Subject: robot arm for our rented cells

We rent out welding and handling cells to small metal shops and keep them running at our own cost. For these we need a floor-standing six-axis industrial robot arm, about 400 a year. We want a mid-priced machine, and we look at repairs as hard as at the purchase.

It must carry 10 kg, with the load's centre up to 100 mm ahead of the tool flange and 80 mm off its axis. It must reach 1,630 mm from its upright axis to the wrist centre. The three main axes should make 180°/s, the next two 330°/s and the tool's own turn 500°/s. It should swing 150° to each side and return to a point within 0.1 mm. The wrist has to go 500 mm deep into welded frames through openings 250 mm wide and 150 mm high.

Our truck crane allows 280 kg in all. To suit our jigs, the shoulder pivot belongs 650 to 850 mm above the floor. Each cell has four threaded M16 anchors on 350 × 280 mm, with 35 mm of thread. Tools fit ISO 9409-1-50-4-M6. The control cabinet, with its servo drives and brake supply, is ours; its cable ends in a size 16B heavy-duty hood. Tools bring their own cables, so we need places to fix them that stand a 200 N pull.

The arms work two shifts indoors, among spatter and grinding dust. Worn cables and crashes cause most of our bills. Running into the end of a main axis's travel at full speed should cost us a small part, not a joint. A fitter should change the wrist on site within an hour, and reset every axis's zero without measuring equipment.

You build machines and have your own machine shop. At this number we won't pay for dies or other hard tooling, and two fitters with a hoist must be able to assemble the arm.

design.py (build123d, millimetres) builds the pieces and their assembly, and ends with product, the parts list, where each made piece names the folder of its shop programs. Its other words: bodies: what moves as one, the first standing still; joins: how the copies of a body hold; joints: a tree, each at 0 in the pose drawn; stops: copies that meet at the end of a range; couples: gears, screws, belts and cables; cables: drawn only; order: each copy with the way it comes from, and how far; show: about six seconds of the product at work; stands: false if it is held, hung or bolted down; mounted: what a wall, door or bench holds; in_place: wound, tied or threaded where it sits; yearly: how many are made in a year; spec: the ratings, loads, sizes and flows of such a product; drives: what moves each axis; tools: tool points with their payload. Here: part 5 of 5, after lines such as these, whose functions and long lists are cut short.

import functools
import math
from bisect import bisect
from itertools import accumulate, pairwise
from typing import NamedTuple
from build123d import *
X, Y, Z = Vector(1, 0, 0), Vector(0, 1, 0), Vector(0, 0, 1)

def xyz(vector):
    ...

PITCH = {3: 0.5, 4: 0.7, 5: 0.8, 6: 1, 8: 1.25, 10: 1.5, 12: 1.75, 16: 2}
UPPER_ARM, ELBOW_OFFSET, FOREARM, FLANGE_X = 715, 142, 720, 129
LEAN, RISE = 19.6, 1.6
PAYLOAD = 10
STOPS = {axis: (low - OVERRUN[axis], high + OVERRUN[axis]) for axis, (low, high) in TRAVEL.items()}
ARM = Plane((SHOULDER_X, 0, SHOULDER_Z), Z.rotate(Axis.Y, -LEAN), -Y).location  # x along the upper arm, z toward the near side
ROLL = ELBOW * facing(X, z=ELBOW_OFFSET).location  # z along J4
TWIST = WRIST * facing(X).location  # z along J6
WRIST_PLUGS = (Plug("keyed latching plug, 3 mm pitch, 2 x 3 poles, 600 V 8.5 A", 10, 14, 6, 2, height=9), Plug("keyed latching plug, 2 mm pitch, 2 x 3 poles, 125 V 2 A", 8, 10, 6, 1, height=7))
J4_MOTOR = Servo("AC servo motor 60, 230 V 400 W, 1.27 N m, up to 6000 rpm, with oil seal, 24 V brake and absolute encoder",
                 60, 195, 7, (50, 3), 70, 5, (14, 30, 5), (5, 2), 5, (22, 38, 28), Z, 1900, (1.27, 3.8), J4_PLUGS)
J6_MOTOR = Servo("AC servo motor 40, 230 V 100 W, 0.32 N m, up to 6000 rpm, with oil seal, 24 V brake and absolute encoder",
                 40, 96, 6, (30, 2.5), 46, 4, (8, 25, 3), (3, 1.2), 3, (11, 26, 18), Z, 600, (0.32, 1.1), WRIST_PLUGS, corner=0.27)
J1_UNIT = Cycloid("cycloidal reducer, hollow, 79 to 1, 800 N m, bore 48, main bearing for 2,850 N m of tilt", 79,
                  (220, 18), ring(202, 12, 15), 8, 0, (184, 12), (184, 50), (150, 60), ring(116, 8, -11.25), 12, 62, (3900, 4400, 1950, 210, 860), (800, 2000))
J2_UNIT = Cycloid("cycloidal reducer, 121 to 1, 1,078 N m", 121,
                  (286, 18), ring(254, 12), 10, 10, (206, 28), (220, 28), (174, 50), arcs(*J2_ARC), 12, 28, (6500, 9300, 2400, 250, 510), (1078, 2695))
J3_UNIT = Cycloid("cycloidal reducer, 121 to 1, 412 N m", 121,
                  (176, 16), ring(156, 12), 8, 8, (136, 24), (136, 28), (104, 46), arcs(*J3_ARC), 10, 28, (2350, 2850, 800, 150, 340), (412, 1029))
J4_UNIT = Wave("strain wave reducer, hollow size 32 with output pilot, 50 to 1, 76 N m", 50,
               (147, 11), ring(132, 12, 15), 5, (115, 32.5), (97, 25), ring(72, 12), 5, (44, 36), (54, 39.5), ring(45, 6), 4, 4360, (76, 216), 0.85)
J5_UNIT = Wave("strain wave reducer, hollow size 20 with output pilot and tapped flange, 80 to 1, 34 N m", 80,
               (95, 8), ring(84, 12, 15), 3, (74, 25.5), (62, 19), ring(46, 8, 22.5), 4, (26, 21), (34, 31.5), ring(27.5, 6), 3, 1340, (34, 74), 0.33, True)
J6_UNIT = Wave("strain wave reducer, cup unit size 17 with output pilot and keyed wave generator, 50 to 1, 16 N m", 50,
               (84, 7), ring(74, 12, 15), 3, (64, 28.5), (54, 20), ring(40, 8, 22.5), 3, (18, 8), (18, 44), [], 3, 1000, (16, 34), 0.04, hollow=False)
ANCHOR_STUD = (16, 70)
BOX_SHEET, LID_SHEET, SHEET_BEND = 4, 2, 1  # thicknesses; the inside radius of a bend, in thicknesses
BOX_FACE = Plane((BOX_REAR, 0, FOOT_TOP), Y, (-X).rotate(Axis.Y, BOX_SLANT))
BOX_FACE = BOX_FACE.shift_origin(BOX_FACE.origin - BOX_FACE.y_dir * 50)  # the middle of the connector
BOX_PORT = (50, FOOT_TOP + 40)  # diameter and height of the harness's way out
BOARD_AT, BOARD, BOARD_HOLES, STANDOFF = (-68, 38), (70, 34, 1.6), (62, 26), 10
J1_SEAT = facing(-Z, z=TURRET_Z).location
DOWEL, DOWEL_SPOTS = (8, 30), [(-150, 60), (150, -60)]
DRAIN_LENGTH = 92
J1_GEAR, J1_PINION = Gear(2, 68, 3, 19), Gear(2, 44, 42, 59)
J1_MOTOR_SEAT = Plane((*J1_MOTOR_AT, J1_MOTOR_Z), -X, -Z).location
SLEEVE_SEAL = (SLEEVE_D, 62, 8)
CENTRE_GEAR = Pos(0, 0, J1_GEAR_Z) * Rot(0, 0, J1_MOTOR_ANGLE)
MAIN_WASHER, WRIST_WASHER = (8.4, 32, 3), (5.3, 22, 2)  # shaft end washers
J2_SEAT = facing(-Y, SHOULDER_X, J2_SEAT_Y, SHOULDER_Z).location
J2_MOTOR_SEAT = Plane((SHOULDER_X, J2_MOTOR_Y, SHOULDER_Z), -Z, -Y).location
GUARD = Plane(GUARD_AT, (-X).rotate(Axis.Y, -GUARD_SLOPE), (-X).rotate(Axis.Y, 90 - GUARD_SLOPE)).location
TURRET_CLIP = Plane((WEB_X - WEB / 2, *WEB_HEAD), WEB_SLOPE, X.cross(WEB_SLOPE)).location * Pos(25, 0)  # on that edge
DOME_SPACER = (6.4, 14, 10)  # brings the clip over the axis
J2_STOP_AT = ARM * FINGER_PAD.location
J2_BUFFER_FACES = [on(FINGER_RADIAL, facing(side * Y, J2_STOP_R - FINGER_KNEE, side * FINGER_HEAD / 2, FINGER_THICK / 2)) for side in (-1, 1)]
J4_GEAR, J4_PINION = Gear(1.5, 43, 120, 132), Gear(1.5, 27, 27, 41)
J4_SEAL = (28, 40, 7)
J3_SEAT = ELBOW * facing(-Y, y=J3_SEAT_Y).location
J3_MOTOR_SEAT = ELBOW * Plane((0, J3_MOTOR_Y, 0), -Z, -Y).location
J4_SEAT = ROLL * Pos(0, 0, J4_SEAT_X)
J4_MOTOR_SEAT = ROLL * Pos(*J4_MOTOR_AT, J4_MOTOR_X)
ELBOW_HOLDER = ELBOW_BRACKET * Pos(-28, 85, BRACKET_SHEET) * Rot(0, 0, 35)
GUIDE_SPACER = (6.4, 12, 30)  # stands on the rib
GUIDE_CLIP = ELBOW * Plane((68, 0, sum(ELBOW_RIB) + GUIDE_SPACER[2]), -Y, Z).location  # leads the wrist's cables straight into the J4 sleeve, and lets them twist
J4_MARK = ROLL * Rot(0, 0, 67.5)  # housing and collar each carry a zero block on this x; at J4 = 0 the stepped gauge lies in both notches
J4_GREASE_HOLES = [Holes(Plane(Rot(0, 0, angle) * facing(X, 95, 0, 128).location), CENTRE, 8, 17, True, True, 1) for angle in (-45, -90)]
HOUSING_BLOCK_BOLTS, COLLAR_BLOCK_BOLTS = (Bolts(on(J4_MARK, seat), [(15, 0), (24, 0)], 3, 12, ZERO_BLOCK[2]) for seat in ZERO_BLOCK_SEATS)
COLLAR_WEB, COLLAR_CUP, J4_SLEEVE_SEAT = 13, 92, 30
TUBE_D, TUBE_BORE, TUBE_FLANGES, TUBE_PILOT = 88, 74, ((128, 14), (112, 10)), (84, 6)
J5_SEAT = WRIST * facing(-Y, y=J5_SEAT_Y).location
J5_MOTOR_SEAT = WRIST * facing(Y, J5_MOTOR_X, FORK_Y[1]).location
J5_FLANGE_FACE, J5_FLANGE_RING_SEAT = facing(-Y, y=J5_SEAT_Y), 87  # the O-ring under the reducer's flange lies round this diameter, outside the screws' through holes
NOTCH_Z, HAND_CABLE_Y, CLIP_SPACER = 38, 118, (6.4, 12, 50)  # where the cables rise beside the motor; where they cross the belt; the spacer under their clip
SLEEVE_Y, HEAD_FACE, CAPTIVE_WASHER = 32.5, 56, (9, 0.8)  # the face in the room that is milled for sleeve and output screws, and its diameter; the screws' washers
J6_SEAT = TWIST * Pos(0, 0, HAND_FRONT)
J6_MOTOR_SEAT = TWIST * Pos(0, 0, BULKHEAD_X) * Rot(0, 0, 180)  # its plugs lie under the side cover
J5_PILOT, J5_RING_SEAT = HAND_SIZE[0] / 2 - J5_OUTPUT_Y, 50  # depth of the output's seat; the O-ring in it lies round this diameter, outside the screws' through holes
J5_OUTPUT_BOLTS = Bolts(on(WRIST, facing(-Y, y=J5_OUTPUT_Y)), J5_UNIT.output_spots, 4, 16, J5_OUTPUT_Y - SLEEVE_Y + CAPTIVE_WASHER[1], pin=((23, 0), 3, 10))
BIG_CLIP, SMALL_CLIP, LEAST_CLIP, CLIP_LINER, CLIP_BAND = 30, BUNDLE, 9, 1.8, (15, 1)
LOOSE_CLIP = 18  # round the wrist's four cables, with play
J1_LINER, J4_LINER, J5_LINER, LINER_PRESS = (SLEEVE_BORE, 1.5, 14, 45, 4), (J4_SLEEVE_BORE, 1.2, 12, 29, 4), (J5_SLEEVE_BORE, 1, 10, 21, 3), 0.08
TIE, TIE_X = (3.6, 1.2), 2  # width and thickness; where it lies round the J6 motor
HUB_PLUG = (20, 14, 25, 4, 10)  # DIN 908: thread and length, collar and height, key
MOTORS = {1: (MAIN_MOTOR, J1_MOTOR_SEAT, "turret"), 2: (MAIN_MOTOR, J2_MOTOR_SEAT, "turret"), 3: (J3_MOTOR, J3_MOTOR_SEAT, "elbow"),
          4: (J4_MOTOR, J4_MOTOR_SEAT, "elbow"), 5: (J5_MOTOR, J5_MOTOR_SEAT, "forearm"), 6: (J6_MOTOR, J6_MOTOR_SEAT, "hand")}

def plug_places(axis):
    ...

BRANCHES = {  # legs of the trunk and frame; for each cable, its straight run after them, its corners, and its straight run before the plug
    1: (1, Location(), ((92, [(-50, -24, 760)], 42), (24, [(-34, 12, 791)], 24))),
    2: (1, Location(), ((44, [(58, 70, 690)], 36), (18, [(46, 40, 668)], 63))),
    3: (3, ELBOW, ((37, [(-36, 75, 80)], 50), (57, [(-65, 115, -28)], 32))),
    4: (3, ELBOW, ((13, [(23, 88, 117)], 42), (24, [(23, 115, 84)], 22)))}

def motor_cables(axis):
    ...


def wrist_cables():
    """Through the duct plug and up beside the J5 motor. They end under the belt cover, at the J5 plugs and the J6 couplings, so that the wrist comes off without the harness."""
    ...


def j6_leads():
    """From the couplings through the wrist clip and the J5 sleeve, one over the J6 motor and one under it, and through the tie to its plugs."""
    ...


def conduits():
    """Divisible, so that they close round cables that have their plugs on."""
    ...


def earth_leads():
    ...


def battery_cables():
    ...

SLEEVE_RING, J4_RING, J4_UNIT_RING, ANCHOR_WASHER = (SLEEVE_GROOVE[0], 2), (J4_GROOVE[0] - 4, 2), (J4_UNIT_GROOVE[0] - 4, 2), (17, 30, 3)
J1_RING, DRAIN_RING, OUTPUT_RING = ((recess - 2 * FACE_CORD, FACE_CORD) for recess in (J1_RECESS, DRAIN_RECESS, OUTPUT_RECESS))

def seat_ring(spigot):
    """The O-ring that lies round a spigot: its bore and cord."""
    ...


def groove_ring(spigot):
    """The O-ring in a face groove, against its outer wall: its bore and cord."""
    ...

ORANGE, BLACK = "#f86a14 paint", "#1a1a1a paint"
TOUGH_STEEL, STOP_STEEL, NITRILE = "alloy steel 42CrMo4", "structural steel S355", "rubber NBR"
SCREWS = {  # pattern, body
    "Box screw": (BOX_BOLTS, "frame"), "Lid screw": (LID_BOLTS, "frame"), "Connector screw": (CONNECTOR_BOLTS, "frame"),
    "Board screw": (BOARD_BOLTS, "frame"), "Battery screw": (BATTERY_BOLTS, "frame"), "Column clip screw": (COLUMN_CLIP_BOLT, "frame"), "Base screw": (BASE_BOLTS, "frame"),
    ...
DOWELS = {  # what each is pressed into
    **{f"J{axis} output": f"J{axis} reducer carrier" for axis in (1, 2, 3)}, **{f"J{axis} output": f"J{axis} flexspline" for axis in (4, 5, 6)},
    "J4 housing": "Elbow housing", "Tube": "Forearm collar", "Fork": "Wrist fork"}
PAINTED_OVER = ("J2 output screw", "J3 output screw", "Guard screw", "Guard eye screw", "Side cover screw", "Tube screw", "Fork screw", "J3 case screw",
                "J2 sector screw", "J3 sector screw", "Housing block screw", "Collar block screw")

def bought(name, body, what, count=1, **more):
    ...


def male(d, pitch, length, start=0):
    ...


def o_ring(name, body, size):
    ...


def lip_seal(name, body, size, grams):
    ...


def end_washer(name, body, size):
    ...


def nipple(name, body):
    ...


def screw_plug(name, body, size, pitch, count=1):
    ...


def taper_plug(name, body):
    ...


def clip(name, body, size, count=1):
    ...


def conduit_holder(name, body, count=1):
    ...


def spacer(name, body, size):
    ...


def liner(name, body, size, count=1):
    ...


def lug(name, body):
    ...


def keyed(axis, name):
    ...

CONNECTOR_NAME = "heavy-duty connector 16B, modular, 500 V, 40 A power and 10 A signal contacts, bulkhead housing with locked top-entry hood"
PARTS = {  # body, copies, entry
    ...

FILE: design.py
    **end_washer("J1 end washer", "J1 rotor", MAIN_WASHER), **end_washer("J4 end washer", "J4 rotor", WRIST_WASHER), **end_washer("J5 end washer", "J5 rotor", WRIST_WASHER),
    **lip_seal("J1 sleeve seal", "turret", SLEEVE_SEAL, 25), **lip_seal("J4 sleeve seal", "elbow", J4_SEAL, 9),
    **o_ring("J1 sleeve O-ring", "frame", SLEEVE_RING), **o_ring("J4 housing O-ring", "elbow", J4_RING),
    **o_ring("J4 motor O-ring", "elbow", groove_ring(J4_MOTOR.spigot[0])), **o_ring("J4 reducer O-ring", "elbow", J4_UNIT_RING), **o_ring("Drain O-ring", "frame", DRAIN_RING), **o_ring("J1 output O-ring", "frame", J1_RING),
    **o_ring("J2 output O-ring", "upper arm", OUTPUT_RING), **o_ring("J3 output O-ring", "upper arm", OUTPUT_RING), **o_ring("J4 output O-ring", "forearm", OUTPUT_RING),
    **o_ring("Tube O-ring", "forearm", seat_ring(COLLAR_CUP)), **o_ring("Fork O-ring", "forearm", seat_ring(TUBE_PILOT[0])),
    **o_ring("J5 reducer O-ring", "forearm", groove_ring(J5_FLANGE_RING_SEAT)), **o_ring("J5 output O-ring", "hand", groove_ring(J5_RING_SEAT)),
    **o_ring("J6 motor O-ring", "hand", groove_ring(J6_MOTOR.spigot[0])), **o_ring("J6 reducer O-ring", "hand", seat_ring(J6_UNIT.body[0])),
    **nipple("J1 grease nipple", "turret"), **nipple("J2 grease nipple", "turret"), **nipple("J3 grease nipple", "elbow"), **nipple("J4 grease nipple", "elbow"),
    **taper_plug("J1 vent plug", "turret"), **taper_plug("J4 vent plug", "elbow"), **screw_plug("Hub plug", "upper arm", HUB_PLUG, 1.5, 2),
    **bought("Drain pipe", "frame", f"grease drain extension M12 x {DRAIN_LENGTH} with cap", material="steel", finish="blackened steel", grams=160, threads=male(12, 1.75, 12)),
    **lug("Box earth lug", "frame"), **lug("Arm earth lug", "upper arm"),
    **clip("Column clip", "frame", BIG_CLIP), **clip("Dome clip", "turret", BIG_CLIP), **clip("Turret clip", "turret", SMALL_CLIP),
    **clip("Guide clip", "elbow", LOOSE_CLIP), **clip("Wrist clip", "forearm", LEAST_CLIP),
    **conduit_holder("Turret holder", "turret"), **conduit_holder("Arm holder", "upper arm", 2), **conduit_holder("Elbow holder", "elbow"),
    **spacer("Clip spacer", "forearm", CLIP_SPACER), **spacer("Dome spacer", "turret", DOME_SPACER), **spacer("Guide spacer", "elbow", GUIDE_SPACER),
    **liner("J1 sleeve liner", "frame", J1_LINER, 2), **liner("J4 sleeve liner", "forearm", J4_LINER), **liner("J5 sleeve liner", "hand", J5_LINER),
    **bought("Cable tie", "hand", f"cable tie {TIE[0]} x 200, nylon, 180 N", material="PA6", finish="black plastic", grams=0.8, flexible=True),
    **bought("Grommet", "frame", f"slit push-in rubber grommet for a {BOX_PORT[0]} mm hole, thirteen cables, {BOX_SHEET} mm panel, IP54", material="rubber", finish="black rubber", grams=17, flexible=True),
    **bought("Duct plug", "forearm", f"slit rubber duct plug for a {TUBE_BORE} mm bore, four cables", material=NITRILE, finish="black rubber", grams=105),
    **{name: entry for kind, size in zip(("power", "encoder"), WRIST_PLUGS)
       for name, entry in bought(f"J6 {kind} connector", "forearm", keyed(6, size.name) + ", with its in-line socket", material="PA6", finish="black plastic", grams=2 * size.grams).items()},
    **bought("Base connector", "frame", CONNECTOR_NAME, material="aluminium A380", finish=BLACK, grams=330), **bought("Connector hood", "frame", CONNECTOR_NAME, material="aluminium A380", finish=BLACK, grams=370),
    **bought("Connector gasket", "frame", "flange gasket for a size 16B bulkhead housing", material=NITRILE, finish="black rubber", grams=2),
    **bought("Battery", "frame", "encoder battery pack, two lithium thionyl chloride AA cells, 3.6 V 4.8 Ah, fused, in its holder", material="ABS", finish="black plastic", grams=50),
    **bought("Base dowel", "frame", "ISO2338 {}x{}".format(*DOWEL), 2), **bought("Standoff", "frame", f"STANDOFF M3x{STANDOFF}", 4),
    **bought("Guard eye nut", "turret", "ISO4032 M8", finish=ORANGE),
    **bought("Anchor stud", "frame", "ROD M{}x{}".format(*ANCHOR_STUD), 4, finish="blackened steel"), **bought("Anchor washer", "frame", "ISO7089 M16", 4, finish="blackened steel"),
    **bought("Anchor nut", "frame", "DIN1587 M16", 4, finish="blackened steel"),
    **{name.replace("screw", "dowel"): (body, 1, {"bought": "ISO2338 {}x{}".format(*bolts.pin[1:])}) for name, (bolts, body) in SCREWS.items() if bolts.pin},
    **{name: (body, len(bolts.spots), {"bought": f"ISO4762 M{bolts.d}x{bolts.length}", "finish": ORANGE if name in PAINTED_OVER else "blackened steel"}) for name, (bolts, body) in SCREWS.items()},
    **bought("J5 output screw", "hand", f"socket head cap screw M{J5_OUTPUT_BOLTS.d} x {J5_OUTPUT_BOLTS.length}, grade 12.9, with captive hardened washer", len(J5_OUTPUT_BOLTS.spots),
             material="alloy steel", finish="blackened steel", grams=2.6, threads=male(J5_OUTPUT_BOLTS.d, PITCH[J5_OUTPUT_BOLTS.d], J5_OUTPUT_BOLTS.length, CAPTIVE_WASHER[1]))}


def copies(*names):
    """All copies of the pieces named; a name with its number, or a group, stands for itself."""
    return [copy for name in names for copy in ([f"{name}-{k + 1}" for k in range(PARTS[name][1])] if name in PARTS else [name])]


def put(way, travel, *names):
    return {"put": copies(*names), "from": xyz(way), "travel": travel}


def screw_in(name, travel=0):
    bolts = SCREWS[name][0]
    return put(bolts.face.z_dir, travel or bolts.length + bolts.sunk + 10, name)


def press_in(joint):
    bolts = SCREWS[f"{joint} screw"][0]
    return put(bolts.face.z_dir, bolts.pin[2], f"{joint} dowel")


def screw_in_sideways(name):
    """Screws between the two flanges of a tube."""
    bolts = SCREWS[name][0]
    return [{"put": [copy], "path": [xyz(bolts.face.z_dir * (bolts.length + 5)), xyz(place.position - bolts.face.offset(bolts.grip).origin)]} for copy, place in zip(copies(name), bolts.places())]


def group(name, first, *steps):
    return {"group": name, "steps": [{"put": copies(*first)}, *steps]}


def motor_parts(axis):
    return [f"J{axis} {part}" for part in ("motor stator", "motor rotor", "brake", "encoder")]


def cycloid_parts(axis):
    return [f"J{axis} {part}" for part in ("reducer case", "reducer carrier", "cycloid disc", "main bearing", "output seal")]


def wave_parts(axis):
    return [f"J{axis} {part}" for part in ("reducer case", "flexspline", "wave generator")]


def normal(place):
    return Plane(place).z_dir


def plugs(axis):
    return copies(f"J{axis} power plug", f"J{axis} encoder plug")


def plug_in(axis, travel=15):
    return put(normal(plug_places(axis)[0]), travel, *plugs(axis))


def fit_stop(axis, way):
    return put(way, 15, f"J{axis} stop buffer"), put(way, 100, f"J{axis} stop pin"), screw_in(f"J{axis} stop screw", 80)


FORWARD = normal(ROLL)
BODIES = ["frame", "turret", "upper arm", "elbow", "forearm", "hand", "flange", "J1 input", "J4 input", "J5 input", *(f"J{axis} rotor" for axis in MOTORS)]
AXES = {  # on, moves, place, direction, range from the pose, speed, reducer, ratio of the stage before it
    1: ("frame", "turret", J1_SEAT, Z, STOPS[1], 200, J1_UNIT, J1_GEAR.teeth / J1_PINION.teeth),
    2: ("turret", "upper arm", J2_SEAT, Y, [end + LEAN for end in STOPS[2]], 200, J2_UNIT, 1),
    3: ("upper arm", "elbow", J3_SEAT, -Y, [end + LEAN - RISE for end in STOPS[3]], 200, J3_UNIT, 1),
    4: ("elbow", "forearm", J4_SEAT, FORWARD, (-195, 195), 370, J4_UNIT, J4_GEAR.teeth / J4_PINION.teeth),
    5: ("forearm", "hand", J5_SEAT, Y, (-135, 135), 370, J5_UNIT, 1),
    6: ("hand", "flange", J6_SEAT, FORWARD, (-360, 360), 600, J6_UNIT, 1)}
EFFICIENCY = 0.8
STRUCK = {1: "Base", 2: "J2 stop sector", 3: "J3 stop sector"}  # what the buffers meet


def hinge(name, fixed, moving, place, way, **more):
    return {"name": name, "type": "hinge", "on": fixed, "moves": moving, "at": xyz(place.position), "axis": xyz(way), **more}


def drive(axis):
    """What the motor gives through its gearing, less the reducer's drag, as far as the reducer bears it."""
    *_, speed, unit, stage = AXES[axis]
    rated, peak = (min(round((torque * stage - unit.drag) * unit.ratio * EFFICIENCY), limit) for torque, limit in zip(MOTORS[axis][0].torque, unit.torque))
    return {"joint": f"J{axis}", "by": copies(*motor_parts(axis)[:2]), "rated": rated, "peak": peak, "speed": speed, "brake": True}


def geared(follows, axis, ratio, *between):
    return {"follows": follows, "drive": f"J{axis}", "ratio": ratio, "between": copies(*between), "unit": True}


product = {
    "name": "Six-axis industrial robot arm",
    "yearly": 400,
    "pieces": {name: entry for name, (_, _, entry) in PARTS.items()},
    "bodies": {body: copies(*(name for name in PARTS if PARTS[name][0] == body)) for body in BODIES},
    "joins": [*([side, plate, "weld"] for side in copies("Side plate") for plate in copies("Foot plate", "Front plate", "Back plate", "Top plate")),
              *([web, plate, "weld"] for web in copies("Front plate", "Back plate") for plate in copies("Foot plate", "Top plate")),
              *([f"J{axis} sleeve liner-{k}", f"J{axis} sleeve-1", "press"] for axis, k in ((1, 1), (1, 2), (4, 1), (5, 1))),
              *([standoff, "Connector box-1", "press"] for standoff in copies("Standoff")),
              *([dowel, "Top plate-1", "press"] for dowel in copies("Base dowel")),
              *([f"{joint} dowel-1", f"{piece}-1", "press"] for joint, piece in DOWELS.items()),
              *([cheek, "Connector box-1", "weld"] for cheek in copies("Box cheek")), ["Lid gasket-1", "Box lid-1", "glue"],
              *([plug, socket, "snap"] for axis, socket in ((5, "J5 motor stator-1"), (6, "J6 brake-1")) for plug in plugs(axis)),
              ["Grommet-1", "Connector box-1", "press"], ["Duct plug-1", "Forearm tube-1", "press"], ["Cable tie-1", "J6 motor stator-1", "tie"],
              ["J1 sleeve seal-1", "Turret-1", "press"], ["Gear bearing inner ring-1", "Centre gear-1", "press"],
              ["J4 sleeve seal-1", "Elbow housing-1", "press"], ["J4 sleeve-1", "Forearm collar-1", "press"], ["J5 sleeve-1", "Swing housing-1", "press"]],
    # J1 to J3 range from buffer to buffer; the controller stops short of them, limits J4 to J6, and keeps the hand clear of turret and floor.
    "joints": [*(hinge(f"J{axis}", *row[:4], range=xyz(row[4])) for axis, row in AXES.items()),
               hinge("J1 input", "turret", "J1 input", CENTRE_GEAR, Z), hinge("J1 rotor", "turret", "J1 rotor", J1_MOTOR_SEAT, Z),
               hinge("J2 rotor", "turret", "J2 rotor", J2_MOTOR_SEAT, Y), hinge("J3 rotor", "elbow", "J3 rotor", J3_MOTOR_SEAT, -Y),
               hinge("J4 input", "elbow", "J4 input", J4_SEAT, FORWARD), hinge("J4 rotor", "elbow", "J4 rotor", J4_MOTOR_SEAT, FORWARD),
               hinge("J5 input", "forearm", "J5 input", J5_SEAT, Y), hinge("J5 rotor", "forearm", "J5 rotor", J5_MOTOR_SEAT, Y),
               hinge("J6 rotor", "hand", "J6 rotor", J6_MOTOR_SEAT, FORWARD)],
    "stops": [{"joint": f"J{axis}", "at": end, "between": copies(copies(f"J{axis} stop buffer")[-k], struck)} for axis, struck in STRUCK.items() for k, end in enumerate(xyz(AXES[axis][4]))],
    "couples": [geared("J1 input", 1, -J1_UNIT.ratio, "J1 reducer input", "J1 reducer carrier"),
                {"follows": "J1 rotor", "drive": "J1 input", "ratio": -AXES[1][-1], "between": ["J1 pinion-1", "Centre gear-1"]},
                geared("J2 rotor", 2, J2_UNIT.ratio, "J2 reducer input", "J2 reducer carrier"),
                geared("J3 rotor", 3, -J3_UNIT.ratio, "J3 reducer input", "J3 reducer carrier"),
                geared("J4 input", 4, -J4_UNIT.ratio, "J4 wave generator", "J4 flexspline"),
                {"follows": "J4 rotor", "drive": "J4 input", "ratio": -AXES[4][-1], "between": ["J4 pinion-1", "J4 gear-1"]},
                geared("J5 input", 5, -J5_UNIT.ratio, "J5 wave generator", "J5 flexspline"),
                {"follows": "J5 rotor", "drive": "J5 input", "between": ["Motor pulley-1", "Reducer pulley-1"], "belt": "Belt-1"},
                geared("J6 rotor", 6, -J6_UNIT.ratio, "J6 wave generator", "J6 flexspline")],
    "drives": [drive(axis) for axis in AXES],
    "tools": [{"on": "Tool flange-1", "at": xyz((TWIST * Pos(0, 0, FLANGE_X)).position), "payload_kg": PAYLOAD}],
    # All rails come from the cabinet through the base connector; its stop circuit cuts the drives and the brake rail.
    #   motor rails: one servo drive an axis; J1, J2 400 V 9 A (28 A peak), J3 400 V 3 A (9 A), J4, J5 230 V 2.8 A (8 A), J6 230 V 1 A (3 A)
    #   brake rail: 24 V 3.5 A, one output a brake; each motor's power cable has U, V, W, earth and the two brake cores, screened and rated for 360 degrees of twist a metre
    #     cores: J1, J2 4 x 1.5 and 2 x 0.5 mm2; J3 4 x 0.75 and 2 x 0.5 mm2; J4 to J6 6 x 0.5 mm2 in thin-wall ETFE, 600 V, 1.3 across
    #   encoder rail: 5 V 0.6 A from the drives; each encoder cable has 5 V, 0 V, a data pair, which also reports the winding's temperature, and a battery pair
    #   battery rail: 3.6 V 0.3 mA from the pack through the board, whose twelve-core lead joins the encoder cables behind the connector
    #   earth: each motor's earth core bonds the link that it is screwed to; pedestal and upper arm have leads of 2.5 mm2 of their own, on bare faces
    "cables": [*(lead for axis in BRANCHES for lead in motor_cables(axis)), *wrist_cables(), *j6_leads(), *conduits(), *battery_cables(), *earth_leads()],
    # The harness is drawn in, and the gear rooms are greased, before lid, caps, covers and hub plugs go on; the order has no step for either
    # The J1 and J4 gear pairs are meshed with the brake released, so that the chamfered teeth turn the pinion into place.
    "order": [
        {"put": ["Foot plate-1"]}, put(Z, 30, "Side plate"), put(X, 30, "Front plate"), put(-X, 220, "Back plate"), put(Z, 30, "Top plate"),
        put(Z, 80, "Anchor stud"), put(Z, 30, "Anchor washer"), put(Z, 30, "Anchor nut"),
        put(-X, 300, "Column clip"), screw_in("Column clip screw"), put(-X, 300, "Zero gauge"), screw_in("Gauge screw"),
        group("box", ["Connector box"], put(-Y, 15, "Box cheek-1"), put(Y, 15, "Box cheek-2"), put(-Z, 15, "Standoff"), put(Z, 100, "Battery board"), screw_in("Board screw"),
              put(X, 15, "Grommet"), put(BOX_FACE.z_dir, 15, "Connector gasket"), put(BOX_FACE.z_dir, 40, "Base connector", "Connector hood"), screw_in("Connector screw")),
        put(-X, 250, "@box"), screw_in("Box screw", 130), put(Z, 130, "Box earth lug"), screw_in("Box earth screw", 130),
        put(Z, 130, "Battery"), screw_in("Battery screw", 130), group("lid", ["Box lid"], put(-Z, 100, "Lid gasket")), put(Z, 100, "@lid"), screw_in("Lid screw"),
        put(Z, 25, "Base dowel"), put(Z, 40, "Base"), screw_in("Base screw"), put(Z, 50, "J1 output O-ring", "Drain O-ring"),

        group("J1 reducer", [*cycloid_parts(1), "J1 reducer input"], press_in("J1 output"), put(Z, 40, "J1 reducer O-ring"), put(Z, 20, "Centre gear"), screw_in("Centre gear screw"),
              put(Z, 20, "Gear bearing inner ring", "Gear bearing outer ring")),
        group("J1 motor", motor_parts(1), put(-Z, 60, "J1 motor O-ring"), put(-Z, 60, "J1 pinion"), put(-Z, 25, "J1 end washer"), screw_in("J1 end screw"), plug_in(1)),
        group("turret", ["Turret"], put(-Z, 90, "J1 sleeve seal"), put(-Z, 80, "@J1 reducer"), screw_in("J1 case screw"),
              *fit_stop(1, -Z), put(Z, 15, "J1 grease nipple", "J1 vent plug")),
        put(Z, 80, "@turret"), {"put": copies("J1 output screw"), "path": [xyz(-Z * 90), xyz(-X * 250)]},
        group("J1 sleeve", ["J1 sleeve"], put(Z, 170, "J1 sleeve O-ring"), put(-Z, 20, "J1 sleeve liner-2")), put(-Z, 180, "@J1 sleeve"), screw_in("J1 sleeve screw"), put(-Z, 25, "Drain pipe"),
        put(Z, 90, "J1 sleeve liner-1"), put(-X, 30, "Dome spacer"), put(-X, 30, "Dome clip"), screw_in("Dome clip screw"),
        put(Z, 80, "@J1 motor"), screw_in("J1 motor screw"),
        put(normal(GUARD), 20, "Cable guard"), screw_in("Guard screw"), screw_in("Guard eye screw"), put(-normal(GUARD), 20, "Guard eye nut"),
        put(normal(TURRET_CLIP), 30, "Turret clip"), screw_in("Turret clip screw"), put(Z, 15, "J2 grease nipple"),
        put(X, 15, "Turret bracket"), screw_in("Turret bracket screw"), put(X, 15, "Turret holder"), screw_in("Turret holder screw"),

        group("J2 reducer", cycloid_parts(2), press_in("J2 output"), put(Y, 100, "J2 reducer O-ring")), put(-Y, 110, "@J2 reducer"), screw_in("J2 case screw"),
        put(-Y, 50, "J2 stop sector"), screw_in("J2 sector screw"),
        group("J2 motor", motor_parts(2), put(-Y, 60, "J2 motor O-ring"), put(-Y, 60, "J2 reducer input"), screw_in("J2 end screw"), plug_in(2)),
        put(Y, 140, "@J2 motor"), screw_in("J2 motor screw"),
        group("upper arm", ["Upper arm"], *fit_stop(3, Y), put(Y, 15, "Arm earth lug"), screw_in("Arm earth screw"),
              put(Y, 20, "Arm holder"), screw_in("Lower holder screw"), screw_in("Upper holder screw"), put(Y, 20, "J2 output O-ring", "J3 output O-ring")),
        put(-Y, 100, "@upper arm"), screw_in("J2 output screw", 100),
        group("J2 stop", ["J2 stop finger"], *(put(normal(J2_STOP_AT * face.location), 15, copy) for face, copy in zip(J2_BUFFER_FACES, copies("J2 stop buffer")))),
        put(-Plane(ARM).y_dir, 160, "@J2 stop"), screw_in("J2 stop screw"),

        group("J3 reducer", cycloid_parts(3), press_in("J3 output"), put(Y, 90, "J3 reducer O-ring")),
        group("J3 motor", motor_parts(3), put(-Y, 60, "J3 motor O-ring"), put(-Y, 60, "J3 reducer input"), screw_in("J3 end screw"), plug_in(3)),
        group("J4 motor", motor_parts(4), put(FORWARD, 45, "J4 pinion"), put(FORWARD, 20, "J4 end washer"), screw_in("J4 end screw"), plug_in(4)),
        group("J4 reducer", wave_parts(4), press_in("J4 output"), put(-FORWARD, 15, "J4 gear"), screw_in("J4 gear screw")),
        group("J4 drive", ["J4 housing"], put(-FORWARD, 15, "J4 housing O-ring"), put(FORWARD, 15, "J4 reducer O-ring"), put(FORWARD, 70, "@J4 reducer"), screw_in("J4 case screw"),
              put(HOUSING_BLOCK_BOLTS.face.z_dir, 15, "Housing zero block"), screw_in("Housing block screw"),
              *(put(normal(J4_MARK * holes.places()[0]), 15, name) for holes, name in zip(J4_GREASE_HOLES, ("J4 grease nipple", "J4 vent plug")))),
        group("elbow", ["Elbow housing"], press_in("J4 housing"), put(-Y, 100, "@J3 reducer"), screw_in("J3 case screw"), put(Y, 15, "J3 grease nipple"),
              put(Y, 30, "Elbow bracket"), screw_in("Elbow bracket screw"), put(normal(ELBOW_HOLDER), 15, "Elbow holder"), screw_in("Elbow holder screw"),
              put(-FORWARD, 20, "J4 sleeve seal", "J4 motor O-ring"), put(-FORWARD, 60, "@J4 motor"), screw_in("J4 motor screw"), put(FORWARD, 50, "@J4 drive"), screw_in("J4 housing screw"),
              put(Y, 120, "@J3 motor"), screw_in("J3 motor screw"), put(-Y, 50, "J3 stop sector"), screw_in("J3 sector screw")),
        put(Y, 80, "@elbow"), screw_in("J3 output screw", 100), put(-Y, 60, "Hub plug"),

        group("collar", ["Forearm collar"], press_in("Tube"), put(FORWARD, 160, "J4 sleeve"), put(-FORWARD, 130, "J4 output O-ring"),
              put(COLLAR_BLOCK_BOLTS.face.z_dir, 15, "Collar zero block"), screw_in("Collar block screw")),
        put(FORWARD, 130, "@collar"), screw_in("J4 output screw", 60),
        put(-FORWARD, 20, "J4 sleeve liner"), put(normal(GUIDE_CLIP), 30, "Guide spacer"), put(normal(GUIDE_CLIP), 30, "Guide clip"), screw_in("Guide clip screw"),
        put(FORWARD, 15, "Tube O-ring"), put(FORWARD, 20, "Forearm tube"), *screw_in_sideways("Tube screw"), put(FORWARD, 110, "Duct plug"),
        group("J5 motor", motor_parts(5), put(Y, 35, "Motor plate"), screw_in("J5 motor screw", 130), put(Y, 30, "Motor pulley"), put(Y, 10, "J5 end washer"), screw_in("J5 end screw")),
        group("swing housing", ["Swing housing"], put(-Y, 160, "J5 sleeve"), put(Y, 80, "J5 output O-ring"), put(-FORWARD, 100, "J6 motor O-ring")),
        group("J6 motor", motor_parts(6), plug_in(6)), group("J6 reducer", wave_parts(6)[:2], press_in("J6 output")),
        group("hand", wave_parts(5), press_in("J5 output"), put(-Y, 90, "@swing housing"), screw_in("J5 output screw", 100), put(-FORWARD, 130, "@J6 motor"), screw_in("J6 motor screw", 110),
              {"put": copies("Cable tie"), "in_place": "tied"}, put(FORWARD, 60, "J6 wave generator"), screw_in("J6 end screw", 40), put(FORWARD, 15, "J6 reducer O-ring"),
              put(FORWARD, 60, "@J6 reducer"), screw_in("J6 case screw"), put(FORWARD, 15, "Tool flange"), screw_in("J6 output screw"),
              put(-FORWARD, 15, "Rear cap gasket"), put(-FORWARD, 15, "Rear cap"), screw_in("Rear cap screw"),
              put(-Y, 15, "Side cover gasket"), put(-Y, 15, "Side cover"), screw_in("Side cover screw")),
        group("wrist", ["Wrist fork"], press_in("Fork"), put(-FORWARD, 15, "Fork O-ring"), put(Y, 140, "@J5 motor"), screw_in("Motor plate screw"),
              put(-Y, 30, "J5 reducer O-ring"), put(-Y, 180, "@hand"), screw_in("J5 case screw"), put(Y, 30, "Reducer pulley"), screw_in("Pulley screw", 30), put(Y, 20, "J5 sleeve liner"), put(Y, 30, "Belt"),
              plug_in(5, 50), put(Y, 60, "J6 power connector", "J6 encoder connector"), put(Y, 70, "Clip spacer"), put(Y, 20, "Wrist clip"), screw_in("Wrist clip screw", 90),
              put(Y, 50, "Belt cover gasket"), put(Y, 50, "Belt cover"), screw_in("Belt cover screw")),
        put(FORWARD, 20, "@wrist"), *screw_in_sideways("Fork screw")],
    "show": [{"move": {"J1": -55, "J2": 65, "J3": 20, "J5": 45}, "seconds": 1.2},
             {"move": {"J2": 80, "J3": 22, "J5": 32, "J6": 90}, "seconds": 0.7},
             {"move": {"J1": 0, "J2": 35, "J3": 15, "J4": 90, "J5": 70, "J6": 180}, "seconds": 1.1},
             {"move": {"J1": 120, "J2": 70, "J3": 15, "J4": 0, "J5": 35, "J6": -180}, "seconds": 1.6},
             {"move": {"J1": 0, "J2": 0, "J3": 0, "J4": 0, "J5": 0, "J6": 0}, "seconds": 1.4}],
    "spec": {"grams": 245000,
             "mates": [["Tool flange-1", "PCD 50"]]},
    "stands": False,
    "mounted": copies("Foot plate", "Anchor stud"),
}
